Subject: Indoor delivery robot for our venues

Hello,

We run catering and parcel service in conference centres and hotels. Our staff spend much of each shift walking meals and parcels along corridors, and many guests want them handed over without contact. We need an indoor delivery robot. Staff load it by hand, it drives to the guest, shows its message on a touch screen, waits while the goods are taken, and goes back to charge itself.

It must carry two of our insulated totes. Each is 620 x 430 mm over the lid and 360 mm high, on a foot of 484 x 340 mm. When stacked they repeat every 355 mm. The payload is 60 kg, totes included. It should travel at 1 m/s for 8 hours on a charge, over hard floors, 1:12 ramps and door sills 10 mm high with 1:2 bevels. Our buildings are dry, so IP20 is enough.

Our narrowest doors are 800 mm clear and our lifts leave room for 950 mm of length. It has to turn round in a 1.4 m corridor. Loaded, nothing may stand above 1.1 m, so that people can see over it. Empty, it should weigh less than 90 kg, because porters roll it into vans. If it breaks down, one person must be able to push it aside.

Guests and children will walk round it. Whichever way it moves, it must stop within 1.5 m of noticing someone, also when loaded and going down a ramp. Anyone at its sides or behind it must be able to stop it. If the power fails on a ramp, it must stay where it is.

We expect to take 50 a year at no more than EUR 15,000 each. The builder is a sheet-metal shop with two assemblers, and there is EUR 15,000 for all tooling together.

Kind regards,
Head of venue operations

## Design

## What ramps and sills ask of the wheels

I allow 80 kg for the robot, so loaded it is 140 kg. A 1:12 ramp then pulls with 140 x 9.81 x 0.083 = 114 N. With an estimated 25 N of rolling drag, the drive needs 139 N. On a 1:2 bevel, the climbing wheels need about half the load they carry as thrust.

## Getting two totes through the door

| Question | Chosen | Rejected | Why it loses |
|---|---|---|---|
| Totes | Stacked crosswise behind a 290 mm deep control tower | In a row | 2 x 430 + 290 = 1,150 mm, over 950 |
| Drive axle | Mid-length | 100 mm from the front bumper | Sweeps 1.59 m when turning, over 1.4 |
| Support | A rocker each side | Rigid wheels and castors | At a ramp's foot the drive wheels hang about 13 mm up |
| Support | A rocker each side | Drive wheels on springs alone | Payload goes to the castors, so grip doesn't grow with it |
| Motors | In the wheel hubs | Geared, beside the wheels | Only 72 mm between tyre and side frame, and the rocker needs 40 |
| Scanning | Two lidars at opposite corners | One in front | Blind when backing into the dock |

The base is 624 x 854 mm over the bumpers. Its corner arcs have centres at 235 and 350 mm and a radius of 77 mm, so it turns within 2 x (√(235² + 350²) + 77) = 997 mm. The totes stand 281 mm above the floor, and the upper lid is at 997 mm.

## Keeping the drive wheels on the floor

Each rocker has the drive wheel 190 mm ahead of its pivot and the rear castor's swivel 130 mm behind. The payload therefore presses on the drive wheels too. A coil spring on the nose adds 126 N. I estimate that the two wheels carry 480 N empty and 710 N loaded. The rocker swings 5° each way, and a ramp's knee takes about 3°.

- **Rear castor:** (355 x 190 - 126 x 245) / 130 = 281 N each at the swivel, and 366 N with the wheel swung forward, 100 mm from the pivot. They are rated at 75 kg.
- **Pivot bushes:** the drive wheel sits 70 mm outboard, and so does the castor's wheel when it is swung out. That rolls the rocker with (355 + 281) x 0.07 = 45 N m. Over bushes 27 mm apart, the worse one sees about 1.9 kN, or 9 MPa on 16 x 13 mm.
- **Fork:** the pivot's outer sleeve slides in a reamed lug. The welded fork's width needs no fit, and the rocker enters with 4 mm of play.

## Thrust and holding force

Bought 6.5 inch hub motors give 6 N m rated and 18 N m peak on a 173 mm tyre.

| Case | Needed | Available |
|---|---|---|
| Loaded, up the ramp | 139 N | 2 x 6 / 0.0865 = 139 N rated |
| Drive wheels on a sill | 710 / 2 = 355 N | 416 N peak; 426 N grip at friction 0.6 |
| Holding on the ramp | 114 N | 2 x 10 / 0.0865 = 231 N from spring-applied brakes |
| 1 m/s | 110 rpm | 160 rpm |

## Seeing people and stopping for them

The lidars hang in a 43 mm slot round the base. Each sees 260°, past liners that turn in along its last ray. A lidar's protective field calls for a braking ramp, and the safety relay watches that the speed really falls. Bumper strips and three stop buttons, one in each tower side and one on a mast behind the totes, cut torque and close the brakes at once. On the rim itself the rear button's top would be only 316 mm above the floor, and one would have to stoop; the mast lifts it to 640 mm. People will push on it too: the ramp's 139 N at its top is 139 x 0.366 = 51 N m at the foot, and the two screws that hold against it see about 0.9 kN each. The top plate doesn't hold that: behind the hatch it is 52 mm wide, but only 17 mm beside the key. I estimate that this narrow part takes a third of the moment, 17 N m, which gives 3 x 17,000 / (17 x 5²) = 120 MPa of shear, and 5052 yields at about 110 MPa. The seal's groove, 2.8 mm deep there, weakens it further. A spring-return key opens the brakes for pushing.

## What fifty a year allows

The tooling money rules out injection moulds for covers of this size. Four vacuum-forming tools are enough, because both skirt halves come from one. Aprons, bumpers, side frames and cross members are each one design used twice.

| Pieces | Material | Process and what it asks |
|---|---|---|
| Base plate, frames, cross members, castor and dock brackets | S235, 3 mm | Laser, bend, weld; one bend radius, tabs to locate |
| Pivot lugs; castor feet; post bridges | S235, 5, 8 and 5 mm | Laser; lug bore reamed after |
| Aprons, battery tray and strap | S235, 2 mm | Laser, bend |
| Bumper bars | S235, 10 x 4 | Bend, tap |
| Rockers, shaft caps, tote rails, slot spacers | 6061 | Sawn; rockers milled, caps and rails drilled |
| Spring seats, sonar sleeves | 6061 | Turn |
| Pivot sleeves | 16MnCr5 | Turn, harden, grind |
| Springs | Spring steel | Coil |
| Top plate, deck, shelves, crown, sensor brackets, seam plates, stop mast | 5052 | Laser; some bent; top plate's seal groove milled |
| Tower posts, ties | 6063 section | Saw, tap; posts drilled |
| Skirts, sensor band, rim; head | ABS; PC-ABS | Vacuum form; 3° draft |
| Tower shell, service cover, belt, slot walls, liners | ABS | Laser, hot bend where curved |
| Stop wells, blocks, bosses, bezel; head ribs | ABS; PETG | Filament print |
| Windows; light bar | Acrylic | Laser; mill |
| Bumpers and caps; buffers, washers, mat; battery pad | EPDM; natural rubber; foam | Profile or cut |
| Dock contacts | Brass | Laser, nickel plate |
| Three circuit boards | FR4 | Etch, solder |

Motors, castors, lidars, battery, driver, safety relay, computer, screen and buttons are bought.

## Power and leads

Electrics take an estimated 68 W, and rolling loaded takes 39 W. The 25.2 V, 40 Ah pack holds 1,008 Wh, and 90 % of that over 107 W lasts 8.5 h. Motor leads leave through the fixed shafts and run free for about 150 mm before their grommets, so they can follow the rocker. Most leads that run forward past the battery lie in saddles on the side frames, and the driver's two supply leads pass lower down. The battery's way out stays clear. Every lead between base and tower parts at one keyed plug.

## Building and opening it

1. Weld and coat the chassis; fit rockers, wheels, springs and castors.
2. Fit battery, electrics and sensor stand.
3. Add bumpers, skirts, sensor band and lidars.
4. Screw down the top plate with the tower posts, then build the tower upward.
5. Close the service cover, fit the deck and then the stop mast, test the stops.

Ten screws free the deck and its rear rail. Tilted by 15°, the deck takes up 475 mm and passes between tower and mast, which stand 483 mm apart. The battery then lifts out through a 226 x 466 mm hatch, once its strap is off.

## Check against the brief

| Target | Verdict |
|---|---|
| Two totes, 60 kg | Met: the foot bears on both sides of the hatch. With half the load on its outer edge, the top plate sees 6 x 300 x 120 / (340 x 5²) = 25 MPa, and yields at about 190 |
| 800 mm door | Met: 645 mm with the totes pushed to one side |
| 950 mm length | Met: 854 mm |
| 1.4 m corridor | Met: 997 mm swept |
| 1.1 m height | Met: 997 mm |
| Under 90 kg | To be weighed. My budget was 70 kg; the pieces add up to about 80 |
| 1 m/s | Met: 110 of 160 rpm |
| 1:12 ramp | To be tested: it uses the whole steady rating, so the motors' heating on the buyer's longest ramp must be worked out |
| 10 mm sills | To be tested: peak torque, little grip to spare |
| 8 h | To be tested: 8.5 h estimated on the level with a new pack; ramps shorten it, and at 94 % of its capacity only 8 h are left. The pack's size must allow for both |
| Stop within 1.5 m | To be tested: 1.2 m at most estimated, loaded and downhill |
| Stop from sides and behind | Sides met: a button 640 mm up in each. Behind missed until the top plate is stiffened under the mast: 120 MPa against 110 |
| Hold without power | Met: 231 N against 114 N |
| Push aside, roll into vans | Missed: one hand must hold the key, with a flat pack the charger must be plugged in before the brakes open, and if the safety relay fails, they stay closed. Before the first robot is built, a single handle, unlocked by staff and within reach while pushing, must also open both without power or relay, and close them when let go |
| Self-charging | To be tested: rear contacts, lidar-guided |
| Message, wait for the guest | Not shown: the touch screen is there, its software has yet to be written |
| IP20 | Missed: a 12.5 mm ball gets in through the hole under the stop mast, and past wheels and castors to the electrics. The hole needs a grommet and the electrics need covers, then a test |
| EUR 15,000 price and tooling | Not costed; repeated pieces, sheet metal and four forming tools serve it, but quotes and the two assemblers' hours must show it |

Before the first robot is built, the top plate must be stiffened under the stop mast, and the 20 mm hole for the button's lead there needs a split grommet, so that the lead can't chafe. The model has neither yet.

The model doesn't have the single handle that opens the brakes. Still to be worked out are a hand release on the hub motors' brakes, with its pull and travel from their maker, two cables that follow the rockers and share the pull evenly, and the handle's place and lock.

Weak spots that stay open:

- The tote's foot has 41 mm of sideways play between the rails, so the upper tote can overhang the bumper by about 20 mm. The side rails must each move in by about 19 mm, and the side edges of deck, mat and rim opening with them.
- Two corners leave a sliver unseen outside the bumper, at most 27 mm wide. A child's ankle must be tried there; if it goes unseen, the liners must change.
- From behind, the lower tote has to be lifted over the stop mast, 640 mm up. From the sides it needn't; I have to ask the buyer whether that will do.

design.py (build123d, millimetres) builds the pieces and their assembly, and ends with product, the parts list, where each made piece names the folder of its shop programs. Its other words: bodies: what moves as one, the first standing still; joins: how the copies of a body hold; joints: a tree, each at 0 in the pose drawn; holds_by: the pair that keeps a setting, or hand, or load; stops: copies that meet at the end of a range; rolls: how it runs on the floor; springs: their two ends; cables: drawn only; order: each copy with the way it comes from, and how far; show: about six seconds of the product at work; along: threaded on before the wire is fixed; carries: the load of its use; yearly: how many are made in a year; spec: the ratings, loads, sizes and flows of such a product; turn: leaves its place by turning; drives: what moves each axis; tools: tool points with their payload. Part 1 of 4:

FILE: design.py
"""Indoor delivery robot: a differential-drive base with a control tower in front and a tote deck behind.

The front is -y, and the drive axle runs along x above the origin. On each side a rocker shares the load between the drive wheel and the rear castor.
"""

import math
from functools import cache

from build123d import *


# Body outline
WIDTH, CORNER = 600, 65
LENGTH = 830
FRONT = -LENGTH / 2
WALL, DRAFT = 3, 3  # vacuum-formed covers
COVER_HOLE = 5  # for M4 in a cover, which grows more with warmth than the frame does
PLAY = 0.2  # round a piece that is bonded into an opening

# Bands of the base from the floor up; an inset is measured from the body outline
APRON_Z, APRON_INSET, APRON_T = 25, 10, 2
EDGE_BREAK = 0.3  # chamfer on the cut edges under aprons and base plate, where a hand reaches in
BUMPER_Z, BUMPER_H, BUMPER_W, BUMPER_R, BUMPER_WALL = 58, 26, 22, 9, 2.5
END_CAP_T, LEAD_Y, LEAD_HOLE, LEAD_NOTCH = 3, 9, 5, (26, 10)  # the bumper's ends, where the contact strip's lead turns in
CLAMP_T, CLAMP_H, CLAMP_END, CLAMP_SQUEEZE, CLAMP_PITCH, CLAMP_Y = 4, 10, 14, 0.5, 150, 180  # a flat bar in the hollow clamps the bumper's back to the apron
STRIP_T, STRIP_H = 12, 7  # the strip trips after 2.5 mm of the bumper's 10, and its carrier gives 6 more
SKIRT_Z, SKIRT_INSET, SKIRT_EDGE = BUMPER_Z + BUMPER_H + 0.5, -2, 6
SLOT_Z, BAND_Z, RIM_Z, DECK_Z = 173, 216, 243, 277
BAND_INSET, BAND_EDGE, BAND_SEAM = 2, 4.5, 0.5
RIM_CHAMFER, RIM_BLEND = 8, 6
HALF_GAP = 0.5  # from the middle to the end of each half cover
SLOT_WALL_Y, SLOT_WALL_X = 350, (-225, 165)
LINER_X, LINER_R = 288, 12
LINER_ANGLE, LINER_KNEE_Y = 10, 110  # beside the wheel the liner follows the far lidar's last ray, 4 mm clear of the raised tyre
LINER_END = (161, 345.5)  # behind the other slot wall, 9 mm clear of the lidar
SLOT_TAB, WALL_TAB_X, LINER_TAB_X = 16, (-195, 154), -255  # tabs that stand in the sensor band
SLOT_WALL_Z = SLOT_Z + 0.5  # the skirts slide out under walls and liners
EAR_AT, EAR_H, SEAM_AT, SEAM_PLATE = (150, 4), 26, (15, -23), (54, 20)  # screws in the skirts' sides, along and up the wall from the windows' height
WINDOW_W, WINDOW_R, WINDOW_Z, WINDOW_H = 75, 3, 121, 20
SCOOP_Y, SCOOP_H, PANE_H = 23, 22, 12  # the upper opening, measured up the wall from the lower window's middle
SONAR_Z, SONAR_PITCH, SONAR_CORNER = 230, 22, (35, 55)
SONAR_D, SLEEVE_D, SLEEVE_RING, SLEEVE_LIP, SLEEVE_L = 12, 15, 19, 1.5, 12

# Tower
TOWER_DEPTH = 290
TOWER_Y, TOWER_BACK = FRONT + TOWER_DEPTH / 2, FRONT + TOWER_DEPTH
BELT_INSET, BELT_TOP = 13, 350
SHELL_Z, SHELL_T, SHELL_SEAM_Y, SHELL_SEAM = 315, 4, -220, 1
NOTCH_W, NOTCH_TOP_W, NOTCH_H, NOTCH_R = 320, 260, 28, 6
HEAD_Z, RAKE, HEAD_SEAM = 635, 30, 2  # the head's lower edge rises toward the back
BROW_Z, SLOPE, HEAD_EDGE = 803, 20, 48
BAR_Z, BAR_L, BAR_H = 668, 300, 20
SCREEN_UP, SCREEN_W, SCREEN_H, SCREEN_R = 148, 250, 165, 6  # "up" runs along the slope from the brow
BUTTON_X, BUTTON_UP, BUTTON_D = -186, (188, 130), (22, 16)
READER_AT = (178, 160)

# Totes
TOTE_L, TOTE_PITCH, TOTE_X, TOTE_LID_H, TOTE_TAPER = 620, 355, 20, 14, 1
TOTE_W, TOTE_Y = 430, 115
TOTE_FOOT, TOTE_FOOT_H, TOTE_NEST, TOTE_WALL = (484, 340), 15, 6, 22
FLUTE_PITCH, FLUTE_W, FLUTE_DROP, END_FLUTE_PITCH = 116, 40, 30, 270
LID_STEP, LID_PANEL = 30, 4  # a second, deeper panel inside the lid's recess

# Running gear
TRACK, TYRE_D, TYRE_W = 480, 173, 50  # 6.5 inch servo hub motor
AXLE_Z = TYRE_D / 2
SHAFT_D, SHAFT_FLATS, SHAFT_END, DRUM_D, DRUM_W = 20, 18, 94, 140, 46
BRAKE_D, BRAKE_W, BRAKE_LEAD_AT = 100, 21, (15, 40)
ROCKER_X, PIVOT_Y, PIVOT_Z, SWING = 170, 190, 78, 5  # a wheel rises and drops 16.6 mm, its castor 14 the other way; the knee of a 1:12 ramp takes 3 degrees
CARRIER_W, CARRIER_H, CARRIER_Y, CARRIER_ROOM, BRIDGE_T = 40, 40, (-75, 245), (3, 10), 5
CAP_L, CAP_T, CAP_GAP, CAP_HOLES, CAP_TAP = 60, 15, 0.5, (22, 40), 18
FOOT_T, FOOT_Y, FOOT_HOLES, FOOT_EDGE = 8, 203, (18, 62), 13
BUSH_BORE, BUSH_D, BUSH_L, BUSH_FLANGE, BUSH_T, BUSH_PRESS = 16, 22, 16, 28, 3, 0.04  # flanged sintered bush 16 x 22 x 16, s7 in H7
PIVOT_FIT, PIVOT_FLOAT, PIVOT_L, PIVOT_BORE, PIVOT_HOLE, PIVOT_RELIEF = 0.05, 0.2, 27, 10.2, 11, (14.8, 1)  # two sleeves on an M10 screw
OUTER_L, LEAD_IN, FORK_PLAY = 33, 0.5, 4  # the rocker enters its fork with this play; the outer sleeve follows through the lug
LUG_T, LUG_BORE, LUG_EDGE, LUG_TAB_Y = 5, 25, 22, 175  # the bore is H7
BUFFER_D, BUFFER_T = 20, 10
SPRING_Y, SPRING_POCKET, SPRING_D, SPRING_WIRE, SPRING_COILS, SPRING_FREE = -55, 8, 32, 3, 11, 116  # 126 N each as fitted: the wheels carry over half the weight, empty or loaded
SEAT_D, SEAT_T, SEAT_SLEEVE, SEAT_L, SEAT_TAP = 34, 3, 22, 46, 14
CASTOR_X, CASTOR_Y, CASTOR_H, CASTOR_D, CASTOR_W, CASTOR_TRAIL = 210, 320, 100, 75, 25, 30
CASTOR_PLATE, CASTOR_HOLES, CASTOR_HOLE_D, CASTOR_T, CASTOR_SWEEP, CASTOR_SHIFT = (77, 67), (61.5, 51.5), 8.2, 2.5, 70, 5

# Chassis: but for the pivot lugs, the weldment has one sheet thickness and one bend radius
T, BEND_R = 3, 3
FLOOR_Z, LEDGE_Z = APRON_Z + T, SLOT_Z - WALL
LIP_INSET, LIP_TOP, LIP_W, SIDE_LIP_W, SIDE_SCREW_Y = APRON_INSET + APRON_T, 56, 2 * CASTOR_X, 440, (190, 20)  # the side lips run on past the wheels
APRON_SCREW_X, APRON_SCREW_Z = 191, 42
WHEEL_GAP_X, WHEEL_GAP_L = (190, 271), 160
FRAME_X, FRAME_Y, FLANGE = 140, 338, 30
NOSE_Y, NOSE_Z, NOSE_ROOT_Y, RELIEF, SKIRT_SCREW_Y = 378, 70, 285, 4, 360  # the castors swing under the side frames' noses
FRAME_NUT_X, FRAME_NUT_Y = 126, (-318, -230, -100, 100, 230, 318)  # those in the tower lie between its ties
CROSS_Y, CROSS_X, CROSS_NUT_Y = 130, 275, 147
SPACER_X, SPACER_D, SPACER_WALL = 225, 8, 1.5
TAB_W, TAB_H, TAB_PLAY, NOTCH_PLAY, FRAME_TAB_Y, CROSS_TAB_X = 30, 2.5, 0.3, 1, 220, 185
BRACKET_Y, BRACKET_LIP_Y, BRACKET_LIP_H = 243, 372, 30
DOCK_Y, DOCK_UP, DOCK_SCREW_X, DOCK_WINDOW, DOCK_HOLE = 360, (-30, 40), 72, ((12, 58), (-8, 31)), 34  # the steel behind the contacts
GROMMET_D, WAY_X, WAY_Z, PACK_WAY_X, MOTOR_WAY_X, MOTOR_LEAD_D = 30, 118, 136, -55, 112, 7
SADDLE, SADDLE_FOOT, SADDLE_T, SADDLE_Y, SADDLE_Z = 20, 28, 2, 140, 225
TOP_T, TOP_INSET, HATCH, HATCH_R = 5, 20, (226, 466), 15  # the battery lifts straight out
SEAL_D, SEAL_OFF, SEAL_GROOVE = 4, 5, (5, 2.8)  # sponge cord round the hatch, squeezed by 30 %
TOP_Z = DECK_Z - WALL - TOP_T
DECK, DECK_Y, DECK_R, MAT_T = (510, 490), 110, 12, 4
RAIL, RAIL_H, RAIL_L, RAIL_X, RAIL_Y, RAIL_PITCH = 12, 12, 440, 268.5, 293, 380

# Tower frame
PROFILE, PROFILE_SLOT, PROFILE_LIP, PROFILE_CORE = 30, 8.2, 2.1, 6.8  # 30 x 30 section with slot 8
POST_X, POST_PITCH, POST_L, POST_TAP = 180, 160, 495, 26
POST_Z, TIE_L = TOP_Z + TOP_T, 2 * POST_X - PROFILE
CROWN_Z, CROWN = POST_Z + POST_L, (490, 200)
SHELF_Z, SHELF_INSET, SHELF_SCREW_X, ACCESS_D = (360, 580), 5, 130, 14
SHELF_LIP_W, SHELF_LIP_H, COVER_SCREW_X, COVER_SCREW_H = 320, 28, 120, 17
BLOCK, BLOCK_H, BELT_BLOCK_X, BLOCK_X, BLOCK_Y = (30, 20), 12, 100, 160, -237
RIB_X, RIB_Y, RIB_L, RIB_T, RIB_PITCH = 232, -280, 130, 16, 100
BOSS_D, BOSS_H, SCREEN_EARS, LIGHT_HOLES = 14, 10, (276, 120), (-160, 160)
RISER_D, RISER_AT, SHELF_WAY_AT = 40, (70, TOWER_Y), (140, TOWER_Y)
BULKHEAD_D, BULKHEAD_T, BULKHEAD_L, BULKHEAD_NUT, TOWER_PLUG = 50, 3, 19, 6, (34, 12, 12)  # the plug's diameter, and its lengths inside and outside the socket
STOP_AT, STOP_WELL, STOP_FLOOR, STOP_DEPTH = (-292, 640), 90, 80, 28  # in each side: the head stands 7 mm out for a flat hand, with 23 mm round it for the fingers
REAR_STOP_AT, RELEASE_AT, REAR_NOTCH = (0, 378), (-100, 378), ((-116, -84), 360)  # behind the deck: the stop on its mast, the key on the rim
MAST_X, MAST_Y, MAST_FOOT, MAST_HOLES, MAST_WAY = 23, 20, (42, 15), ((66, 20), (0, -2.5)), 20  # about the rear stop's axis; the button's lead goes down inside
STOP_HOLE, STOP_KEY, STOP_KEY_AT = 22.3, 3.4, (0, -11.3)  # 22 mm panel hole to IEC 60947-5-1, with its notch against turning
FAN_AT, FAN, FAN_T, FAN_PITCH, SPEAKER_AT = (-100, 520), 80, 25, 71.5, (100, 690)
VENT_W, VENT_PITCH, INLET_Z = 5, 11, 430

# Equipment
LIDAR_AT, LIDAR_D, LIDAR_Z, LAMP_ANGLE = (216, -350), 84, 178, 36
LIDAR_H, LIDAR_PCD, HANGER_Y, HANGER_HOLES = 78, 60, (-388, -266), (-328, -278)
MOUNT_D, MOUNT_T, MOUNT_FITTED, KEY_HOLE = 12, 4, 3.2, 5  # the lidars' rubber washers, and holes for a key to their screws
HANGER_Z, HANGER_SCREW_Z = LIDAR_Z + LIDAR_H + MOUNT_FITTED, 238
PAD_T, PAD_FITTED, PAD_W = 5, 3.5, 30  # foam under the battery
BATTERY, TRAY_T, TRAY_LIP, STRAP_W, STRAP_FOOT, STRAP_HOLES = (180, 240, 94), 2, 24, 60, 111, (206, 36)  # 7 x 8 upright 21700 cells at a pitch of 23, and their board
HANDLE, HANDLE_T = (120, 16, 42), 8  # on the pack
DRIVER_AT, DRIVER, DRIVER_HOLES = (0, -212), (150, 97, 31), (138, 60)
FUSE_AT, CONTACTOR_AT, RELAY_AT, UNIT_HOLES = (-80, 205), (0, 205), (72, 205), 70
RESISTOR_AT, RESISTOR = (215, -195), (56, 48, 26)  # the base plate takes its heat
POWER_AT, POWER_BOARD, CONTROL_AT, CONTROL_BOARD = (0, 295), (150, 90), (0, -305), (110, 70)
BOARD_T, BOARD_R, BOARD_MARGIN, STANDOFF_L, LIGHT_BOARD = 1.6, 3, 5, 12, (334, 22)
STAND_Y, STAND_W, STAND_FOOT, STAND_TOP, STAND_HOLES, CAMERA_HOLES = -380, 100, 32, 168, 60, 45
RANGE_EYE_Z = 161
COMPUTER_AT, COMPUTER, COMPUTER_HOLES = (-18, TOWER_Y), (170, 112, 52), (186, 70)
CONTACT_X, CONTACT, CONTACT_PITCH, CONTACT_STUD, PANEL_X = 35, (50, 16, 2), 30, (4, 12), 105  # the contacts stay behind the bumper's travel
TERMINAL_D, TERMINAL_T, TERMINAL_SPACER, TERMINAL_WAY, WAVE_T = 8, 0.75, 4, 10, 0.5  # crimp ring terminal M4 on a brass spacer
HUB_AT, HUB, AERIAL_X = (-215, -250), (76, 50, 20), 190
SIDE_LIGHT_X, SIDE_LIGHT, SIDE_LIGHT_WAY, SIDE_LIGHT_BOOT = 160, (12, 340, 5), -150, (10, 10)  # its lead rises through the base plate in a moulded boot

CLEAR = {3: 3.4, 4: 4.5, 5: 5.5, 6: 6.6, 8: 9}  # ISO 273, medium
CLINCH = {4: (5.4, 7.9, 2), 5: (6.4, 8.7, 2), 6: (8.7, 11, 4)}  # self-clinching nuts: shank, body, height
BUTTON_HEAD = {3: (5.7, 1.65, 2), 4: (7.6, 2.2, 2.5), 5: (9.5, 2.75, 3), 6: (10.5, 3.3, 4), 8: (14, 4.4, 5)}  # ISO 7380: head, height, key
STANDOFF_D, INSERT_D, INSERT_L, LARGE_WASHER_T = 4.2, 5, 6, 2

BATTERY_Z = FLOOR_Z + TRAY_T + PAD_FITTED
CAP_Z = AXLE_Z + SHAFT_FLATS / 2
GROOVE = SHAFT_FLATS - CAP_GAP
SPRING_Z = CASTOR_H - SPRING_POCKET
SPRING_L = LEDGE_Z - SEAT_T - SPRING_Z
LUG_X = ROCKER_X + CARRIER_W / 2 + BUSH_T + FORK_PLAY
BUMPER_MID, BUMPER_GAP = BUMPER_Z + BUMPER_H / 2, HALF_GAP + END_CAP_T
CLAMP_INSET = APRON_INSET - BUMPER_WALL + CLAMP_SQUEEZE
STRIP_INSET = CLAMP_INSET - CLAMP_T

UP, DOWN = (0, 0, 1), (0, 0, -1)
ON_BASE, HANGING = (Align.CENTER, Align.CENTER, Align.MIN), (Align.CENTER, Align.CENTER, Align.MAX)
SIDES, HALF_TURN, ACROSS = (1, -1), (Location(), Rot(0, 0, 180)), Rot(0, 0, 90)


def sin(angle):
    return math.sin(math.radians(angle))


def cos(angle):
    return math.cos(math.radians(angle))


def tan(angle):
    return math.tan(math.radians(angle))


def grid(pitch, about=(0, 0)):
    """The corners of a hole pattern."""
    return [(about[0] + i * pitch[0] / 2, about[1] + j * pitch[1] / 2) for i in SIDES[:1 + bool(pitch[0])] for j in SIDES[:1 + bool(pitch[1])]]


def board_holes(size, about=(0, 0)):
    return grid([s - 2 * BOARD_MARGIN for s in size], about)


def facing(point, way):
    """A place whose z axis points along way."""
    return Plane(point, z_dir=way).location


def front_wall(y, z, lean):
    """A plane on a front wall that leans back: x to the right, y up the wall, z outward."""
    return Plane((0, y, z), x_dir=(1, 0, 0), z_dir=(0, -cos(lean), sin(lean)))


SKIRT_FACE = front_wall(FRONT + SKIRT_INSET + (WINDOW_Z - SKIRT_Z) * tan(DRAFT), WINDOW_Z, DRAFT)
SKIRT_SIDES = [Plane((s * (WIDTH / 2 - SKIRT_INSET - (WINDOW_Z - SKIRT_Z) * tan(DRAFT)), 0, WINDOW_Z), x_dir=(0, s, 0), z_dir=(s * cos(DRAFT), 0, sin(DRAFT))) for s in SIDES]
BAR_FACE = front_wall(FRONT + (BAR_Z - HEAD_Z) * tan(DRAFT), BAR_Z, DRAFT)
HEAD_TOP = front_wall(FRONT, BROW_Z, 90 - SLOPE)
HEAD_RIM = front_wall(FRONT, HEAD_Z, 90 - RAKE)
COVER_FACE = Plane((0, TOWER_BACK - SHELL_T, 0), x_dir=(1, 0, 0), z_dir=(0, -1, 0))  # the service cover's inside
STOP_FACES = [Plane((s * (WIDTH / 2 - SHELL_T), *STOP_AT), x_dir=(0, s, 0), z_dir=(s, 0, 0)) for s in SIDES]

SONAR_INSET = BAND_INSET + (RIM_Z - BAND_SEAM - SONAR_Z) * tan(DRAFT)
SONAR_STANDS = [Pos(s * SONAR_PITCH / 2, FRONT + CORNER) for s in SIDES] + [Pos(s * (WIDTH / 2 - CORNER), FRONT + CORNER) * Rot(0, 0, s * a) for s in SIDES for a in SONAR_CORNER]
SONARS = [turn * stand * front_wall(SONAR_INSET - CORNER, SONAR_Z, -DRAFT).location for turn in HALF_TURN for stand in SONAR_STANDS]
DOCK_FACE = HALF_TURN[1] * SKIRT_FACE.location
CONTACTS = grid((2 * CONTACT_X, 0))
CONTACT_HOLES = [hole for at in CONTACTS for hole in grid((CONTACT_PITCH, 0), at)]

POSTS = grid((2 * POST_X, POST_PITCH), (0, TOWER_Y))
SPACERS = grid((2 * SPACER_X, 2 * CROSS_NUT_Y))
FRAME_SCREWS = [(s * FRAME_NUT_X, y) for s in SIDES for y in FRAME_NUT_Y]
DECK_SCREWS = [(x, y) for x, y in FRAME_SCREWS if y > TOWER_BACK]
TOWER_SCREWS = [(x, y) for x, y in FRAME_SCREWS if y < TOWER_BACK]
RAIL_PLACES = [Pos(s * RAIL_X, DECK_Y) * ACROSS for s in SIDES] + [Pos(0, RAIL_Y)]
RAIL_SCREWS = [tuple((place * Pos(at)).position)[:2] for place in RAIL_PLACES for at in grid((RAIL_PITCH, 0))]
MAST_SCREWS = [(REAR_STOP_AT[0] + x, REAR_STOP_AT[1] + y) for x, y in grid(*MAST_HOLES)]
BELT_BLOCKS = grid((2 * BELT_BLOCK_X, TOWER_DEPTH - 2 * (BELT_INSET + WALL) - BLOCK[1]), (0, TOWER_Y))
FRONT_BLOCKS = grid((2 * BLOCK_X, 0), (0, FRONT + SHELL_T + BLOCK[1] / 2))
SIDE_BLOCKS = grid((WIDTH - 2 * SHELL_T - BLOCK[1], 0), (0, BLOCK_Y))
SHELF_SCREWS = grid((2 * SHELF_SCREW_X, POST_PITCH), (0, TOWER_Y))
RIB_SCREWS = grid((2 * RIB_X, RIB_PITCH), (0, RIB_Y))
LIDAR_SCREWS = [(LIDAR_AT[0] + LIDAR_PCD / 2 * cos(a), LIDAR_AT[1] + LIDAR_PCD / 2 * sin(a)) for a in (0, 120, 240)]
LIDAR_KEYS = [(s * x, s * y) for s in SIDES for x, y in LIDAR_SCREWS]
DRIVER_SCREWS = grid(DRIVER_HOLES, DRIVER_AT)
UNIT_SCREWS = [hole for at in (FUSE_AT, CONTACTOR_AT, RELAY_AT) for hole in grid((0, UNIT_HOLES), at)] + grid((UNIT_HOLES, 0), RESISTOR_AT)
DOCK_SCREWS = grid((2 * DOCK_SCREW_X, 0))
FOOT_SCREWS = grid(FOOT_HOLES, (0, FOOT_Y))
STAND_SCREWS = grid((STAND_HOLES, 0), (0, STAND_Y + STAND_FOOT - 12))
BOARD_POSTS = board_holes(POWER_BOARD, POWER_AT) + board_holes(CONTROL_BOARD, CONTROL_AT)


# ---------------------------------------------------------------- Covers of the base


def outline(inset, length=LENGTH, mode=Mode.ADD):
    return RectangleRounded(WIDTH - 2 * inset, length - 2 * inset, CORNER - inset, mode=mode)


@cache
def tub(rim, top, inset, edge, skin=0, more=0):
    """A drafted body from its open rim to its closed face: skin lies under the outside, more runs on past the rim."""
    way = 1 if top > rim else -1
    with BuildPart() as body:
        with BuildSketch(Plane((0, 0, rim - way * more), x_dir=(1, 0, 0), z_dir=(0, 0, way))):
            outline(inset + skin / cos(DRAFT) - more * tan(DRAFT))
        extrude(amount=abs(top - rim) + more - skin, taper=DRAFT)
        fillet(body.edges().group_by(Axis.Z)[-1 if way > 0 else 0], edge - skin)
    return body.part


def skirt_body(skin=0, more=0):
    return tub(SKIRT_Z, SLOT_Z, SKIRT_INSET, SKIRT_EDGE, skin, more)


def band_body(skin=0, more=0):
    return tub(RIM_Z - BAND_SEAM, BAND_Z, BAND_INSET, BAND_EDGE, skin, more)


@cache
def rim_body(skin=0, more=0):
    with BuildPart() as body:
        with BuildSketch(Plane.XY.offset(RIM_Z - more)):
            outline(BAND_INSET + skin / cos(DRAFT) - more * tan(DRAFT))
        extrude(amount=DECK_Z - RIM_Z + more - skin, taper=DRAFT)
        chamfer(body.edges().group_by(Axis.Z)[-1], RIM_CHAMFER - skin * (2 - math.sqrt(2)))
        fillet([e for e in body.edges() if e.bounding_box().min.Z > (RIM_Z + DECK_Z) / 2 and e.bounding_box().size.Z < 0.1], RIM_BLEND - skin)
    return body.part


def last_ray(y):
    """How far from the middle the rear lidar's last ray passes at y."""
    return LIDAR_AT[0] + (-LIDAR_AT[1] - y) * tan(LINER_ANGLE)


def skirt_opening():
    """The way for the chassis, post bridges and wheels through the slot's floor; it widens toward the joint, so that the half slides off."""
    wheel = [(SPACER_X + 5, -70), *[(round(last_ray(-y) - WALL / 2), y) for y in (-70, -25)]]  # its edge stays under the liner
    steps = [(FRAME_X + 12, -FRAME_Y - 5), (FRAME_X + 12, -CROSS_Y - FLANGE - 5), (SPACER_X + 5, -CROSS_Y - FLANGE - 5), *wheel, (wheel[-1][0], 20)]
    with BuildSketch() as opening:
        Polygon(*steps, *[(-x, y) for x, y in steps[::-1]], align=None)
        fillet(opening.vertices(), 8)
    return opening.sketch


def skirt_holes():
    """In the slot's floor, where a key reaches them from outside."""
    return grid((2 * FRAME_NUT_X, 0), (0, -SKIRT_SCREW_Y))


def skirt_side_holes():
    """Each side is screwed to an ear of the cross member, and to the other half through a seam plate."""
    return [side.location * Pos(-s * along, up) for s, side in zip(SIDES, SKIRT_SIDES) for along, up in (EAR_AT, SEAM_AT)]


@cache
def skirt_half():
    with BuildPart() as skirt:
        add(skirt_body())
        add(skirt_body(WALL, 1), mode=Mode.SUBTRACT)
        split(bisect_by=Plane.XZ.offset(HALF_GAP))
        with BuildSketch(Plane.XY.offset(SLOT_Z)):
            add(skirt_opening())
            with Locations(*skirt_holes()):
                Circle(COVER_HOLE / 2)
        extrude(amount=-2 * WALL, mode=Mode.SUBTRACT)
        with Locations(*skirt_side_holes()):
            Hole(COVER_HOLE / 2, 2 * WALL)
    return skirt.part


def make_seam_plate():
    with BuildPart() as plate:
        with BuildSketch():
            RectangleRounded(*SEAM_PLATE, 4)
            discs(grid((2 * SEAM_AT[0], 0)), CLINCH[4][0])
        extrude(amount=T)
    return plate.part


def skirt_windows():
    with BuildSketch() as windows:
        RectangleRounded(WINDOW_W, WINDOW_H, WINDOW_R)
        with Locations((0, SCOOP_Y + SCOOP_H / 2)):
            RectangleRounded(WINDOW_W, SCOOP_H, WINDOW_R)
    return windows.sketch


def dock_holes():
    """Contact studs, terminals, the dock bracket's screws, main switch and charging socket in the rear wall: place and diameter."""
    return [(at, CLEAR[4]) for at in CONTACT_HOLES] + [(at, TERMINAL_WAY) for at in CONTACTS] + [(at, COVER_HOLE) for at in DOCK_SCREWS] + [((s * PANEL_X, 0), BUTTON_D[s < 0] + 0.2) for s in SIDES]


def make_front_skirt():
    with BuildPart() as skirt:
        add(skirt_half())
        with BuildSketch(SKIRT_FACE):
            add(skirt_windows())
        extrude(amount=2 * WALL, both=True, mode=Mode.SUBTRACT)
    return skirt.part


def make_rear_skirt():
    with BuildPart() as skirt:
        add(skirt_half())
        with BuildSketch(SKIRT_FACE):
            for at, d in dock_holes():
                with Locations(at):
                    Circle(d / 2)
        extrude(amount=2 * WALL, both=True, mode=Mode.SUBTRACT)
    return skirt.part


def make_window_bezel():
    """Carries both panes behind the skirt, and shows as the ramp under the upper one."""
    ramp_top, margin = SCOOP_Y + SCOOP_H - PANE_H - PLAY, 9
    with BuildPart() as bezel:
        with BuildSketch(Plane.XY.offset(-WALL)):
            with Locations((0, -WINDOW_H / 2 - margin)):
                RectangleRounded(WINDOW_W + 2 * margin, WINDOW_H / 2 + margin + SCOOP_Y + SCOOP_H, WINDOW_R, align=(Align.CENTER, Align.MIN))
            RectangleRounded(WINDOW_W - 5, WINDOW_H - 4, 1, mode=Mode.SUBTRACT)
            with Locations((0, ramp_top + PANE_H / 2)):
                RectangleRounded(WINDOW_W - 10, PANE_H - 4, 1, mode=Mode.SUBTRACT)
        extrude(amount=-WALL)
        with BuildSketch(Plane.YZ):
            Polygon((SCOOP_Y + PLAY, -WALL), (ramp_top - PLAY, -WALL), (SCOOP_Y + 1, 0), (SCOOP_Y + PLAY, 0), align=None)
        extrude(amount=WINDOW_W / 2 - WINDOW_R, both=True)
    return bezel.part


def pane(height):
    with BuildPart() as glass:
        with BuildSketch():
            RectangleRounded(WINDOW_W - 2 * PLAY, height, WINDOW_R)
        extrude(amount=WALL)
    return glass.part


def make_camera_window():
    return pane(WINDOW_H - 2 * PLAY)


def make_range_window():
    return pane(PANE_H)


def make_slot_wall():
    with BuildPart() as wall:
        with BuildSketch():
            Rectangle(SLOT_WALL_X[1] - SLOT_WALL_X[0], BAND_Z - SLOT_WALL_Z, align=Align.MIN)
            with Locations(*[(x - SLOT_WALL_X[0], BAND_Z - SLOT_WALL_Z) for x in WALL_TAB_X]):
                Rectangle(SLOT_TAB, 2 * WALL)
        extrude(amount=WALL)
    return wall.part


def folded(points, radius, t):
    """The section of a strip of thickness t along a middle line, with bends of an inside radius."""
    with BuildSketch() as section:
        with BuildLine():
            middle = FilletPolyline(*points, radius=radius + t / 2)
            offset(middle, amount=t / 2, side=Side.BOTH, kind=Kind.ARC)
        make_face()
        for end, near in ((points[0], points[1]), (points[-1], points[-2])):
            with Locations(Location(end, math.degrees(math.atan2(end[1] - near[1], end[0] - near[0])))):
                Rectangle(t, 1.5 * t, align=(Align.MIN, Align.CENTER), mode=Mode.SUBTRACT)
    return section.sketch


LINER_TURN_Y = -LIDAR_AT[1] - (LINER_X - LIDAR_AT[0]) / tan(LINER_ANGLE)
LINER_LINE = [(SLOT_WALL_X[0] - HALF_GAP, WALL / 2 - SLOT_WALL_Y), (WALL / 2 - LINER_X, WALL / 2 - SLOT_WALL_Y), *[(WALL / 2 - last_ray(y), y) for y in (LINER_TURN_Y, LINER_KNEE_Y)], (-LINER_END[0], LINER_END[1])]
LINER_FLANK, LINER_SLANT = Line(*LINER_LINE[2:4]), Line(*LINER_LINE[3:])
LINER_TABS = [Pos(LINER_TAB_X, LINER_LINE[0][1])] + [Location(run @ part, run.tangent_angle_at(0)) for run, part in ((LINER_FLANK, 0.5), (LINER_SLANT, 0.7))]


def make_slot_liner():
    """Closes the slot at the blind corner and over the wheel, and turns in before the far lidar, which so sees 260 degrees. What stays in shadow outside the bumper is 27 mm wide at most: no leg fits in it."""
    with BuildPart() as liner:
        with BuildSketch(Plane.XY.offset(SLOT_WALL_Z)):
            add(folded(LINER_LINE, LINER_R, WALL))
        extrude(amount=BAND_Z - SLOT_WALL_Z)
        with BuildSketch(Plane.XY.offset(BAND_Z)), Locations(*LINER_TABS):
            Rectangle(SLOT_TAB, WALL)
        extrude(amount=WALL)
    return liner.part


def band_openings():
    with BuildSketch() as openings:
        RectangleRounded(2 * (FRAME_X + T + 5), 2 * (FRAME_Y + 5), 8)
        with Locations(LIDAR_AT, (-LIDAR_AT[0], -LIDAR_AT[1])):
            Circle(LIDAR_D / 2 + 3)
    return openings.sketch


def band_slots():  # for the tabs of slot walls and liners
    with BuildSketch() as slots:
        with Locations(*[turn * at for turn in HALF_TURN for at in [Pos(x, WALL / 2 - SLOT_WALL_Y) for x in WALL_TAB_X] + LINER_TABS]):
            SlotCenterToCenter(SLOT_TAB, WALL + 2 * PLAY)
    return slots.sketch


def make_sensor_band():
    with BuildPart() as band:
        add(band_body())
        add(band_body(WALL, 1), mode=Mode.SUBTRACT)
        with BuildSketch(Plane.XY.offset(BAND_Z)):
            add(band_openings())
            add(band_slots())
            with Locations(*SPACERS):
                Circle(COVER_HOLE / 2)
        extrude(amount=2 * WALL, mode=Mode.SUBTRACT)
        with Locations(*SONARS):
            Cylinder(SLEEVE_D / 2, 4 * WALL, mode=Mode.SUBTRACT)
    return band.part


def make_sonar_sleeve():
    with BuildPart() as sleeve:
        with BuildSketch(Plane.XZ):
            with BuildLine():
                Polyline((SONAR_D / 2, SLEEVE_LIP), (SLEEVE_RING / 2 - 0.5, SLEEVE_LIP), (SLEEVE_RING / 2, SLEEVE_LIP - 0.5), (SLEEVE_RING / 2, 0), ((SLEEVE_D - PLAY) / 2, 0),
                         ((SLEEVE_D - PLAY) / 2, SLEEVE_LIP - SLEEVE_L + 0.4), ((SLEEVE_D - PLAY) / 2 - 0.4, SLEEVE_LIP - SLEEVE_L), (SONAR_D / 2, SLEEVE_LIP - SLEEVE_L), close=True)
            make_face()
        revolve(axis=Axis.Z)
    return sleeve.part


def rim_openings():  # under the tower, and round the cargo deck and the stop mast's foot
    with BuildSketch() as openings:
        with Locations((0, TOWER_Y)):
            RectangleRounded(2 * POST_X + 2 * PROFILE, POST_PITCH + PROFILE + 8, 8)
        with Locations((0, DECK_Y)):
            RectangleRounded(DECK[0] + 2, DECK[1] + 2, DECK_R + 1)
        window([REAR_STOP_AT[0] + s * (MAST_FOOT[0] + 1) for s in SIDES], (DECK_Y, REAR_STOP_AT[1] + MAST_FOOT[1] + 1), 2)
    return openings.sketch


RIM_PANEL_HOLES = [(RELEASE_AT, BUTTON_D[1] + PLAY)]


def rim_holes():
    """For screws, and for a key to the lidars' screws."""
    openings = rim_openings().faces()
    keys = [at for at in LIDAR_KEYS if not any(face.is_inside(at) for face in openings)]
    return [(at, COVER_HOLE) for at in BELT_BLOCKS + RAIL_SCREWS[:4]] + [(at, KEY_HOLE) for at in keys]


def make_rim():
    with BuildPart() as rim:
        add(rim_body())
        add(rim_body(WALL, 1), mode=Mode.SUBTRACT)
        with BuildSketch(Plane.XY.offset(DECK_Z)):
            add(rim_openings())
            for at, d in rim_holes() + RIM_PANEL_HOLES:
                with Locations(at):
                    Circle(d / 2)
        extrude(amount=-2 * WALL, mode=Mode.SUBTRACT)
    return rim.part


def make_apron():
    """Carries the bumper round one end of the base."""
    with BuildPart() as apron:
        with BuildSketch(Plane.XY.offset(APRON_Z)):
            outline(APRON_INSET)
            outline(APRON_INSET + APRON_T, mode=Mode.SUBTRACT)
        extrude(amount=BUMPER_Z + BUMPER_H - APRON_Z)
        split(bisect_by=Plane.XZ.offset(HALF_GAP))
        with Locations(*apron_screws()):
            Cylinder(CLEAR[6] / 2, 4 * APRON_T, mode=Mode.SUBTRACT)
        with Locations(*clamp_screws()):  # wide, for the scatter of two bends
            Cylinder(CLEAR[5] / 2, 4 * APRON_T, mode=Mode.SUBTRACT)
        with Locations((0, 0, BUMPER_MID)):
            Box(WIDTH, *LEAD_NOTCH, mode=Mode.SUBTRACT)
    return apron.part


def on_apron(xs, ys, z):
    """Places on the front apron's outside: at each x of its front, and at each y of both its sides."""
    return [facing((x, FRONT + APRON_INSET, z), (0, -1, 0)) for x in xs] + [facing((s * (WIDTH / 2 - APRON_INSET), -y, z), (s, 0, 0)) for s in SIDES for y in ys]


def apron_screws():
    return on_apron([s * APRON_SCREW_X for s in SIDES], SIDE_SCREW_Y, APRON_SCREW_Z)


def clamp_screws():
    return on_apron([(k - 1.5) * CLAMP_PITCH for k in range(4)], [CLAMP_Y + k * CLAMP_PITCH for k in (-1, 0, 1)], BUMPER_MID)


def bumper_holes():
    """In its back, for the screws and for the strip's leads: place and diameter."""
    return [(at, CLEAR[4]) for at in clamp_screws()] + [(at, LEAD_HOLE) for at in on_apron([], [LEAD_Y], BUMPER_MID)]


def make_bumper():
    """A hollow rubber section, drawn over the bar that carries the contact strip."""
    with BuildPart() as bumper:
        for skin, mode in ((0, Mode.ADD), (BUMPER_WALL, Mode.SUBTRACT)):
            with BuildPart(mode=mode) as bead:
                with BuildSketch(Plane.XY.offset(BUMPER_Z + skin)):
                    outline(APRON_INSET - BUMPER_W + skin)
                    outline(APRON_INSET - skin, mode=Mode.SUBTRACT)
                extrude(amount=BUMPER_H - 2 * skin)
                fillet(bead.edges().filter_by(Axis.Z, reverse=True), BUMPER_R - skin)
        split(bisect_by=Plane.XZ.offset(BUMPER_GAP))
        for at, d in bumper_holes():
            with Locations(at):
                Cylinder(d / 2, 4 * BUMPER_WALL, mode=Mode.SUBTRACT)
    return bumper.part


def in_bumper(inset, t, h):
    """A flat section that runs through the bumper's hollow, from inset outward."""
    with BuildPart() as band:
        with BuildSketch(Plane.XY.offset(BUMPER_MID)):
            outline(inset - t)
            outline(inset, mode=Mode.SUBTRACT)
        extrude(amount=h / 2, both=True)
        split(bisect_by=Plane.XZ.offset(CLAMP_END))
    return band.part


def make_bumper_bar():  # ten M4 screws from inside the apron draw it down until the rubber is squeezed by a fifth
    with BuildPart() as bar:
        add(in_bumper(CLAMP_INSET, CLAMP_T, CLAMP_H))
        with Locations(*clamp_screws()):
            Cylinder(2, 4 * CLAMP_T, mode=Mode.SUBTRACT)
    return bar.part


def make_contact_strip():
    return in_bumper(STRIP_INSET, STRIP_T, STRIP_H)


def make_bumper_cap():
    with BuildPart() as cap:
        with BuildSketch():
            RectangleRounded(BUMPER_W, BUMPER_H, BUMPER_R)
        extrude(amount=END_CAP_T)
    return cap.part


# ---------------------------------------------------------------- Covers of the tower


def make_belt():
    """One half of the grey belt, about the tower's middle."""
    with BuildPart() as belt:
        with BuildSketch(Plane.XY.offset(DECK_Z + PLAY)):
            outline(BELT_INSET, TOWER_DEPTH)
            outline(BELT_INSET + WALL, TOWER_DEPTH, Mode.SUBTRACT)
        extrude(amount=BELT_TOP - DECK_Z - PLAY)
        split(bisect_by=Plane.XZ.offset(HALF_GAP))
    return belt.part


def tower_wall(keep):
    """The white wall before or behind its seam. Its top edge follows the head's rim and stays square to the sheet."""
    with BuildPart() as core:
        with BuildSketch(Plane.XY.offset(SHELL_Z)):
            with Locations((0, TOWER_Y)):
                outline(SHELL_T if keep == Keep.BOTTOM else 0, TOWER_DEPTH)
        extrude(amount=BROW_Z + BAR_H - SHELL_Z)
        split(bisect_by=Plane(HEAD_RIM.origin - (0, 0, HEAD_SEAM), z_dir=HEAD_RIM.z_dir), keep=Keep.BOTTOM)
        split(bisect_by=Plane.XZ.offset(-SHELL_SEAM_Y + (SHELL_SEAM if keep == Keep.TOP else 0)), keep=keep)
    skin = [f for f in core.faces() if abs(f.normal_at().Z) < 0.01 and f.bounding_box().size.X < WIDTH - CORNER]
    return Solid.thicken(Shell(skin), SHELL_T if keep == Keep.BOTTOM else -SHELL_T)


def make_tower_shell():
    with BuildPart() as shell:
        add(tower_wall(Keep.TOP))
        with BuildSketch(front_wall(FRONT, SHELL_Z, 0)) as notch:
            Polygon((NOTCH_W / 2, 0), (NOTCH_TOP_W / 2, NOTCH_H), (-NOTCH_TOP_W / 2, NOTCH_H), (-NOTCH_W / 2, 0), align=None)
            fillet(notch.vertices().group_by(Axis.Y)[-1], NOTCH_R)
        extrude(amount=-SHELL_T, mode=Mode.SUBTRACT)
        with BuildSketch(*STOP_FACES):
            Circle(STOP_WELL / 2 + WALL)
        extrude(amount=SHELL_T, mode=Mode.SUBTRACT)
    return shell.part


def cover_screws():
    return [(s * COVER_SCREW_X, z + COVER_SCREW_H) for z in SHELF_Z for s in SIDES]


def make_service_cover():
    with BuildPart() as cover:
        add(tower_wall(Keep.BOTTOM))
        with BuildSketch(COVER_FACE):
            with Locations(*cover_screws()):
                Circle(COVER_HOLE / 2)
            with Locations(*grid((FAN_PITCH, FAN_PITCH), FAN_AT)):
                Circle(CLEAR[4] / 2)
            for at, length, count in ((FAN_AT, 56, 6), (SPEAKER_AT, 34, 3), ((-FAN_AT[0], INLET_Z), 120, 5)):
                with Locations(at), GridLocations(0, VENT_PITCH, 1, count):
                    SlotOverall(length, VENT_W)
        extrude(amount=-SHELL_T, mode=Mode.SUBTRACT)
    return cover.part


@cache
def head_body(skin=0, more=0):
    """Each wall leans in from the raked rim by the draft."""
    walls = [front_wall(FRONT, HEAD_Z, DRAFT), Plane((0, TOWER_BACK, HEAD_Z + TOWER_DEPTH * tan(RAKE)), z_dir=(0, cos(DRAFT), sin(DRAFT)))]
    walls += [Plane((s * WIDTH / 2, FRONT, HEAD_Z), z_dir=s * HEAD_RIM.y_dir.cross(Vector(-s * sin(DRAFT), 0, cos(DRAFT)))) for s in SIDES]
    with BuildPart() as body:
        with Locations((0, TOWER_Y, HEAD_Z - CORNER)):
            Box(WIDTH + CORNER, TOWER_DEPTH + CORNER, TOWER_DEPTH + 2 * CORNER, align=ON_BASE)
        for wall in walls:
            split(bisect_by=wall.offset(-skin), keep=Keep.BOTTOM)
        fillet([e for e in body.edges() if e.bounding_box().size.Z > CORNER], CORNER - skin)
        split(bisect_by=HEAD_TOP.offset(-skin), keep=Keep.BOTTOM)
        fillet(body.faces().filter_by(HEAD_TOP)[0].edges(), HEAD_EDGE - skin)
        split(bisect_by=HEAD_RIM.offset(-more))
    return body.part


def screen_opening():
    with BuildSketch() as opening:
        with Locations((0, SCREEN_UP)):
            RectangleRounded(SCREEN_W + 2, SCREEN_H + 2, SCREEN_R + 1)
        for up, d in zip(BUTTON_UP, BUTTON_D):
            with Locations((BUTTON_X, up)):
                Circle(d / 2 + 0.1)
    return opening.sketch


def bar_slot():
    with BuildSketch() as slot:
        SlotOverall(BAR_L, BAR_H)
    return slot.sketch


ON_FACE = BAR_FACE.location.inverse()


def make_head():
    """About the middle of the light bar, with the front wall level."""
    with BuildPart() as head:
        add(ON_FACE * head_body())
        add(ON_FACE * head_body(WALL, 1), mode=Mode.SUBTRACT)
        for face, opening in ((HEAD_TOP, screen_opening()), (BAR_FACE, bar_slot())):
            with BuildSketch(ON_FACE * face.location):
                add(opening)
            extrude(amount=2 * WALL, both=True, mode=Mode.SUBTRACT)
    return head.part


LENS_FLANGE, LENS_BACK, LENS_T = 3, 2, WALL + 1  # the lens stands a little proud of the head


def make_light_bar():
    with BuildPart() as bar:
        with BuildSketch():
            SlotOverall(BAR_L + 2 * LENS_FLANGE - 1, BAR_H + 4 * LENS_FLANGE)
        extrude(amount=-LENS_BACK)
        with BuildSketch():
            SlotOverall(BAR_L - 2 * PLAY, BAR_H - 2 * PLAY)
        extrude(amount=LENS_T)
    return bar.part


def make_cover_block():  # bonded to a cover by its long side
    with BuildPart() as block:
        Box(*BLOCK, BLOCK_H, align=ON_BASE)
        chamfer(block.edges().filter_by(Axis.Z).group_by(Axis.Y)[-1], 5)
        Hole(COVER_HOLE / 2)
    return block.part


def make_boss():  # bonded inside the head
    with BuildPart() as boss:
        Cylinder(BOSS_D / 2, BOSS_H, align=ON_BASE)
        with Locations((0, 0, BOSS_H)):
            Hole(INSERT_D / 2, BOSS_H - 1.2)
    return boss.part


def make_head_rib():  # stands on the crown plate and is bonded under the slope
    under = [(y, BROW_Z - WALL / cos(SLOPE) + (RIB_Y + y - FRONT) * tan(SLOPE) - CROWN_Z - T) for y in (RIB_L / 2, -RIB_L / 2)]
    with BuildPart() as rib:
        with BuildSketch(Plane.YZ) as side:
            Polygon((-RIB_L / 2, 0), (RIB_L / 2, 0), *under, align=None)
            fillet(side.vertices(), 4)
            with BuildSketch(mode=Mode.SUBTRACT) as window:
                Polygon((-RIB_L / 2 + 12, 18), (RIB_L / 2 - 12, 18), *[(y - math.copysign(12, y), z - 12 - math.copysign(12, y) * tan(SLOPE)) for y, z in under], align=None)
                fillet(window.vertices(), 5)
        extrude(amount=RIB_T / 2, both=True)
        with Locations(*grid((0, RIB_PITCH))):
            Cylinder(INSERT_D / 2, 2 * INSERT_L, align=ON_BASE, mode=Mode.SUBTRACT)
    return rib.part


def make_stop_well():  # sinks a stop button into the tower's side; its spigot stands in the shell's hole
    mouth, floor, spigot = STOP_WELL / 2, STOP_FLOOR / 2, STOP_WELL / 2 + WALL - PLAY
    with BuildPart() as well:
        with BuildSketch(Plane.XZ):
            Polygon((STOP_HOLE / 2, -STOP_DEPTH - WALL), (floor + WALL, -STOP_DEPTH - WALL), (mouth + WALL, -8), (mouth + 8, -2), (mouth + 8, 0), (spigot, 0), (spigot, SHELL_T - 0.5), (spigot - 0.5, SHELL_T),
                    (mouth, SHELL_T), (mouth, 0), (floor, -STOP_DEPTH), (STOP_HOLE / 2, -STOP_DEPTH), align=None)
        revolve(axis=Axis.Z)
        with Locations((*STOP_KEY_AT, -STOP_DEPTH)):
            Hole(STOP_KEY / 2, WALL)
    return well.part


# ---------------------------------------------------------------- Totes


TOTE_H = TOTE_PITCH + TOTE_NEST - TOTE_LID_H
TOTE_COLLAR, TOTE_MOUTH = 18, (TOTE_L - 10 - 2 * TOTE_WALL, TOTE_W - 10 - 2 * TOTE_WALL)


def make_tote():
    shoulder = TOTE_H - TOTE_COLLAR
    with BuildPart() as tote:
        with BuildSketch():
            RectangleRounded(*TOTE_FOOT, 15)
        extrude(amount=TOTE_FOOT_H)
        with BuildSketch(Plane.XY.offset(shoulder)):
            RectangleRounded(TOTE_L - 10, TOTE_W - 10, 20)
        extrude(amount=TOTE_FOOT_H - shoulder, taper=TOTE_TAPER)
        with BuildSketch(Plane.XY.offset(shoulder)):
            RectangleRounded(*TOTE_MOUTH, 15)
        extrude(amount=TOTE_FOOT_H + TOTE_WALL - shoulder, taper=TOTE_TAPER, mode=Mode.SUBTRACT)
        with BuildSketch(Plane.XY.offset(TOTE_FOOT_H)):  # flutes in the sides and ends
            with GridLocations(FLUTE_PITCH, TOTE_W, 5, 2):
                RectangleRounded(FLUTE_W, 30, 4)
            with GridLocations(TOTE_L, END_FLUTE_PITCH, 2, 2):
                RectangleRounded(30, FLUTE_W, 4)
        extrude(amount=shoulder - FLUTE_DROP - TOTE_FOOT_H, mode=Mode.SUBTRACT)
        with BuildSketch(Plane.XY.offset(TOTE_FOOT_H)):  # a grip in each end
            with GridLocations(TOTE_L, 0, 2, 1):
                RectangleRounded(40, 150, 6)
        extrude(amount=shoulder - 2 * FLUTE_DROP - TOTE_FOOT_H, mode=Mode.SUBTRACT)
    return tote.part

def make_tote_collar():
    """The pale frame that closes the foam-filled wall and carries the lid."""
    with BuildPart() as collar:
        with BuildSketch():
            RectangleRounded(TOTE_L, TOTE_W, 22)
            RectangleRounded(*TOTE_MOUTH, 15, mode=Mode.SUBTRACT)
        extrude(amount=TOTE_COLLAR)
        with BuildSketch(Plane.XY.offset(TOTE_COLLAR / 2)):
            RectangleRounded(TOTE_L + 2, TOTE_W + 2, 23)
            RectangleRounded(TOTE_L - 8, TOTE_W - 8, 18, mode=Mode.SUBTRACT)
        extrude(amount=TOTE_COLLAR / 5, both=True, mode=Mode.SUBTRACT)
    return collar.part


def make_tote_lid():
    with BuildPart() as lid:
        with BuildSketch():
            RectangleRounded(TOTE_L, TOTE_W, 22)
        extrude(amount=TOTE_LID_H)
        fillet(lid.edges().group_by(Axis.Z)[-1], 5)
        with BuildSketch():
            RectangleRounded(TOTE_MOUTH[0] - 1, TOTE_MOUTH[1] - 1, 15)
        extrude(amount=-TOTE_LID_H)
        with BuildSketch(Plane.XY.offset(TOTE_LID_H)):  # the next tote's foot nests here
            RectangleRounded(TOTE_FOOT[0] + 4, TOTE_FOOT[1] + 4, 17)
        extrude(amount=-TOTE_NEST, mode=Mode.SUBTRACT)
        with BuildSketch(Plane.XY.offset(TOTE_LID_H - TOTE_NEST)):
            RectangleRounded(TOTE_FOOT[0] - 2 * LID_STEP, TOTE_FOOT[1] - 2 * LID_STEP, 10)
        extrude(amount=-LID_PANEL, mode=Mode.SUBTRACT)
    return lid.part


# ---------------------------------------------------------------- Chassis, all of it


def discs(points, d):
    with Locations(*points):
        Circle(d / 2, mode=Mode.SUBTRACT)


def window(x, y, radius=10, mode=Mode.ADD):
    """A rounded opening between two x and two y."""
    with Locations((sum(x) / 2, sum(y) / 2)):
        RectangleRounded(abs(x[1] - x[0]), abs(y[1] - y[0]), radius, mode=mode)


def make_base_plate():
    edge, middle = LIP_INSET + T + BEND_R, APRON_Z + T / 2
    with BuildPart() as plate:
        with BuildSketch(Plane.XY.offset(APRON_Z)):
            outline(edge)
            for way, shift in ((-1, 0), (1, CASTOR_SHIFT)):  # the rear castors swing with the rockers
                discs(grid((2 * CASTOR_X, 0), (0, way * (CASTOR_Y - shift / 2))), 2 * CASTOR_SWEEP + shift)
                with Locations(*grid((2 * (CASTOR_X + CASTOR_SWEEP), 0), (0, way * (CASTOR_Y + CASTOR_SWEEP - shift)))):
                    Rectangle(2 * CASTOR_SWEEP, 4 * CASTOR_SWEEP, mode=Mode.SUBTRACT)
            for s in SIDES:
                window([s * x for x in WHEEL_GAP_X], (-WHEEL_GAP_L / 2, WHEEL_GAP_L / 2), mode=Mode.SUBTRACT)
            for t, points in ((T, grid((2 * FRAME_X + T, 2 * FRAME_TAB_Y))), (LUG_T, grid((2 * LUG_X + LUG_T, 0), (0, LUG_TAB_Y)))):
                with Locations(*points):
                    Rectangle(t + TAB_PLAY, TAB_W + TAB_PLAY, mode=Mode.SUBTRACT)
            with GridLocations(2 * CROSS_TAB_X, 2 * CROSS_Y + T, 2, 2):
                Rectangle(TAB_W + TAB_PLAY, T + TAB_PLAY, mode=Mode.SUBTRACT)
            discs(grid(STRAP_HOLES), CLINCH[5][0])
            discs(DRIVER_SCREWS + UNIT_SCREWS + STAND_SCREWS, CLINCH[4][0])
            discs(BOARD_POSTS, STANDOFF_D)
            discs(grid((2 * SIDE_LIGHT_X, 0), (0, SIDE_LIGHT_WAY)), SIDE_LIGHT_BOOT[0] + 2 * PLAY)
        extrude(amount=T)
        for s in SIDES:  # lips for the aprons, whose halves meet on those of the sides
            for plane, half, w in ((Plane.YZ, LENGTH / 2, LIP_W), (Plane.XZ, WIDTH / 2, SIDE_LIP_W)):
                lip = s * (half - LIP_INSET - T / 2)
                with BuildSketch(plane):
                    add(folded([(s * (half - edge - T), middle), (lip, middle), (lip, LIP_TOP)], BEND_R, T))
                extrude(amount=w / 2, both=True)
        with Locations(*[turn * at for turn in HALF_TURN for at in apron_screws()]):
            Cylinder(CLINCH[6][0] / 2, 4 * T, mode=Mode.SUBTRACT)
    return plate.part


DOCK_LINE = [tuple(SKIRT_FACE.from_local_coords((0, up, -WALL - T / 2)))[1:] for up in DOCK_UP]


def make_side_frame():
    """One piece for both sides. Its top flange carries the top plate; one nose carries a castor bracket, the other the dock bracket, and each a skirt on its ledge."""
    web, tip, ledge_w = FRAME_X + T / 2, FRAME_X + T - FLANGE, NOSE_Y - FRAME_Y - RELIEF
    with BuildPart() as frame:
        with BuildSketch(Plane.XZ):
            add(folded([(web, FLOOR_Z), (web, TOP_Z - T / 2), (tip, TOP_Z - T / 2)], BEND_R, T))
        extrude(amount=FRAME_Y, both=True)
        with BuildSketch(*[Plane.XZ.offset(s * (NOSE_Y - ledge_w / 2)) for s in SIDES]):
            add(folded([(web, NOSE_Z), (web, LEDGE_Z - T / 2), (tip, LEDGE_Z - T / 2)], BEND_R, T))
        extrude(amount=ledge_w / 2, both=True)
        with BuildSketch(Plane.YZ.offset(FRAME_X)):
            with Locations(*grid((2 * FRAME_TAB_Y, 0), (0, FLOOR_Z - TAB_H / 2))):  # tabs that stand in the base plate
                Rectangle(TAB_W, TAB_H)
            with Locations(*grid((2 * FRAME_Y + RELIEF, 0), (0, NOSE_Z))):  # the web runs on under the bend reliefs
                Rectangle(RELIEF, LEDGE_Z - T - BEND_R - RELIEF - NOSE_Z, align=(Align.CENTER, Align.MIN))
        extrude(amount=T)
        with BuildSketch(Plane.YZ.offset(FRAME_X)):
            with Locations(*grid((2 * CROSS_Y + FLANGE + NOTCH_PLAY, 0), (0, FLOOR_Z))):  # notches, against whose inner edges the cross members are clamped for welding
                Rectangle(FLANGE + NOTCH_PLAY, LEDGE_Z + NOTCH_PLAY - FLOOR_Z, align=(Align.CENTER, Align.MIN))
            window((-60, 60), (55, 150))  # motor and brake leads
            window((-100, 100), (170, 245))
            for s in SIDES:
                window((s * 180, s * 260), (110, 155))
                window((s * 180, s * 260), (190, 250))
                window((s * NOSE_ROOT_Y, s * LENGTH / 2), (0, NOSE_Z))
            with Locations(*grid((2 * NOSE_Y, 0), (0, DOCK_LINE[0][1]))):  # the dock bracket slides into one of these slots
                Rectangle(2 * (NOSE_Y - DOCK_Y), T + TAB_PLAY)
            with Locations(*grid((2 * PIVOT_Y, 0), (0, PIVOT_Z))):
                Circle(PIVOT_HOLE / 2)
            with Locations(*[(y, HANGER_SCREW_Z) for y in HANGER_HOLES]):
                Circle(CLEAR[5] / 2)
        extrude(amount=T, mode=Mode.SUBTRACT)
        with Locations(*[(FRAME_NUT_X, y, TOP_Z) for y in FRAME_NUT_Y]):
            Hole(CLINCH[6][0] / 2, T)
        with Locations(*[(FRAME_NUT_X, s * SKIRT_SCREW_Y, LEDGE_Z) for s in SIDES]):
            Hole(CLINCH[4][0] / 2, T)
    return frame.part


WAYS = [(s * x, z) for x, z in ((WAY_X, WAY_Z), (MOTOR_WAY_X, AXLE_Z)) for s in SIDES] + [(PACK_WAY_X, WAY_Z)]
CROSS_WEB = front_wall(CROSS_Y + T, 0, 0)
EAR_SEATS = [side.location * Pos(s * EAR_AT[0], EAR_AT[1], -WALL) for s, side in zip(SIDES, SKIRT_SIDES)]


def make_cross_member():
    with BuildPart() as cross:
        with BuildSketch(Plane.YZ):
            add(folded([(CROSS_Y + T / 2, FLOOR_Z), (CROSS_Y + T / 2, LEDGE_Z - T / 2), (CROSS_Y + FLANGE, LEDGE_Z - T / 2)], BEND_R, T))
        extrude(amount=CROSS_X, both=True)
        with BuildSketch(CROSS_WEB):
            with Locations(*grid((2 * CROSS_TAB_X, 0), (0, FLOOR_Z - TAB_H / 2))):
                Rectangle(TAB_W, TAB_H)
        extrude(amount=T)
        for side in SKIRT_SIDES:  # ears for the skirt, leaning with its wall
            with BuildSketch(Plane(side.from_local_coords((0, EAR_AT[1])), x_dir=side.z_dir, z_dir=side.z_dir.cross(Vector(0, 1, 0)))):
                add(folded([(-FLANGE, CROSS_Y + T / 2), (-WALL - T / 2, CROSS_Y + T / 2), (-WALL - T / 2, CROSS_Y + FLANGE)], BEND_R, T))
            extrude(amount=EAR_H / 2, both=True)
        with Locations(*EAR_SEATS):
            Hole(CLINCH[4][0] / 2, T)
        with BuildSketch(CROSS_WEB):
            with Locations(*WAYS):
                Circle(GROMMET_D / 2)
            with Locations(*grid((2 * ROCKER_X, 0), (0, CASTOR_H - CARRIER_H / 2))):  # the rockers swing in the rear one's
                RectangleRounded(CARRIER_W + 2 * CARRIER_ROOM[0], CARRIER_H + 2 * CARRIER_ROOM[1], CARRIER_ROOM[0])
            for s in SIDES:
                window((s * 215, s * 255), (55, 140))
        extrude(amount=T, mode=Mode.SUBTRACT)
        for x, size in ((ROCKER_X, 6), (SPACER_X, 4)):
            with Locations(*[(s * x, CROSS_NUT_Y, LEDGE_Z) for s in SIDES]):
                Hole(CLINCH[size][0] / 2, T)
    return cross.part


def lug_blank(hole):
    with BuildPart() as lug:
        with BuildSketch(Plane.YZ) as side:
            with Locations((CROSS_Y + T, FLOOR_Z)):
                Rectangle(PIVOT_Y + LUG_EDGE - CROSS_Y - T, PIVOT_Z + LUG_EDGE - FLOOR_Z, align=Align.MIN)
            fillet(side.vertices().group_by(Axis.Y)[-1].sort_by(Axis.X)[-1], LUG_EDGE)
            with Locations((LUG_TAB_Y, FLOOR_Z - TAB_H / 2)):
                Rectangle(TAB_W, TAB_H)
            discs([(PIVOT_Y, PIVOT_Z)], hole)
        extrude(amount=LUG_T / 2, both=True)
    return lug.part


def make_pivot_lug():
    """Stands against the rear cross member, and takes the outer end of a rocker's pivot. The sleeve slides in its bore, so the fork's welded width is no fit."""
    with BuildPart() as lug:
        add(lug_blank(LUG_BORE))
        chamfer([e for e in lug.edges() if e.is_closed], LEAD_IN)
    return lug.part


def make_dock_bracket():
    """Lies behind the rear skirt, and leads the push of the dock and of the main switch into the side frames. The contacts' screws stand free in its windows."""
    with BuildPart() as bracket:
        with BuildSketch(Plane.YZ):
            add(folded([(-DOCK_Y, DOCK_LINE[0][1]), *DOCK_LINE], BEND_R, T))
        extrude(amount=FRAME_X + T, both=True)
        with BuildSketch(SKIRT_FACE.offset(-WALL)):
            for s in SIDES:
                window([s * x for x in DOCK_WINDOW[0]], DOCK_WINDOW[1], 3)
            for points, d in ((grid((2 * PANEL_X, 0)), DOCK_HOLE), (DOCK_SCREWS, CLINCH[4][0])):
                with Locations(*points):
                    Circle(d / 2)
        extrude(amount=-T, mode=Mode.SUBTRACT)
    return bracket.part


def make_castor_bracket():
    """A leg on the base plate, the castor's shelf, and a stiffening lip low enough for a lidar to pass over."""
    leg, lip, shelf = BRACKET_Y + T / 2, BRACKET_LIP_Y - T / 2, CASTOR_H + T / 2
    with BuildPart() as bracket:
        with BuildSketch(Plane.YZ):
            add(folded([(leg, FLOOR_Z), (leg, shelf), (lip, shelf), (lip, CASTOR_H + BRACKET_LIP_H)], BEND_R, T))
        extrude(amount=CASTOR_X - FRAME_X - T, both=True)
        with Locations(*[(x, y, CASTOR_H + T) for x, y in grid(CASTOR_HOLES, (0, CASTOR_Y))]):
            Hole(CLEAR[8] / 2, T)
    return bracket.part


def round_hatch(more, mode=Mode.ADD):
    with Locations((0, DECK_Y)):
        RectangleRounded(HATCH[0] + 2 * more, HATCH[1] + 2 * more, HATCH_R + more, mode=mode)
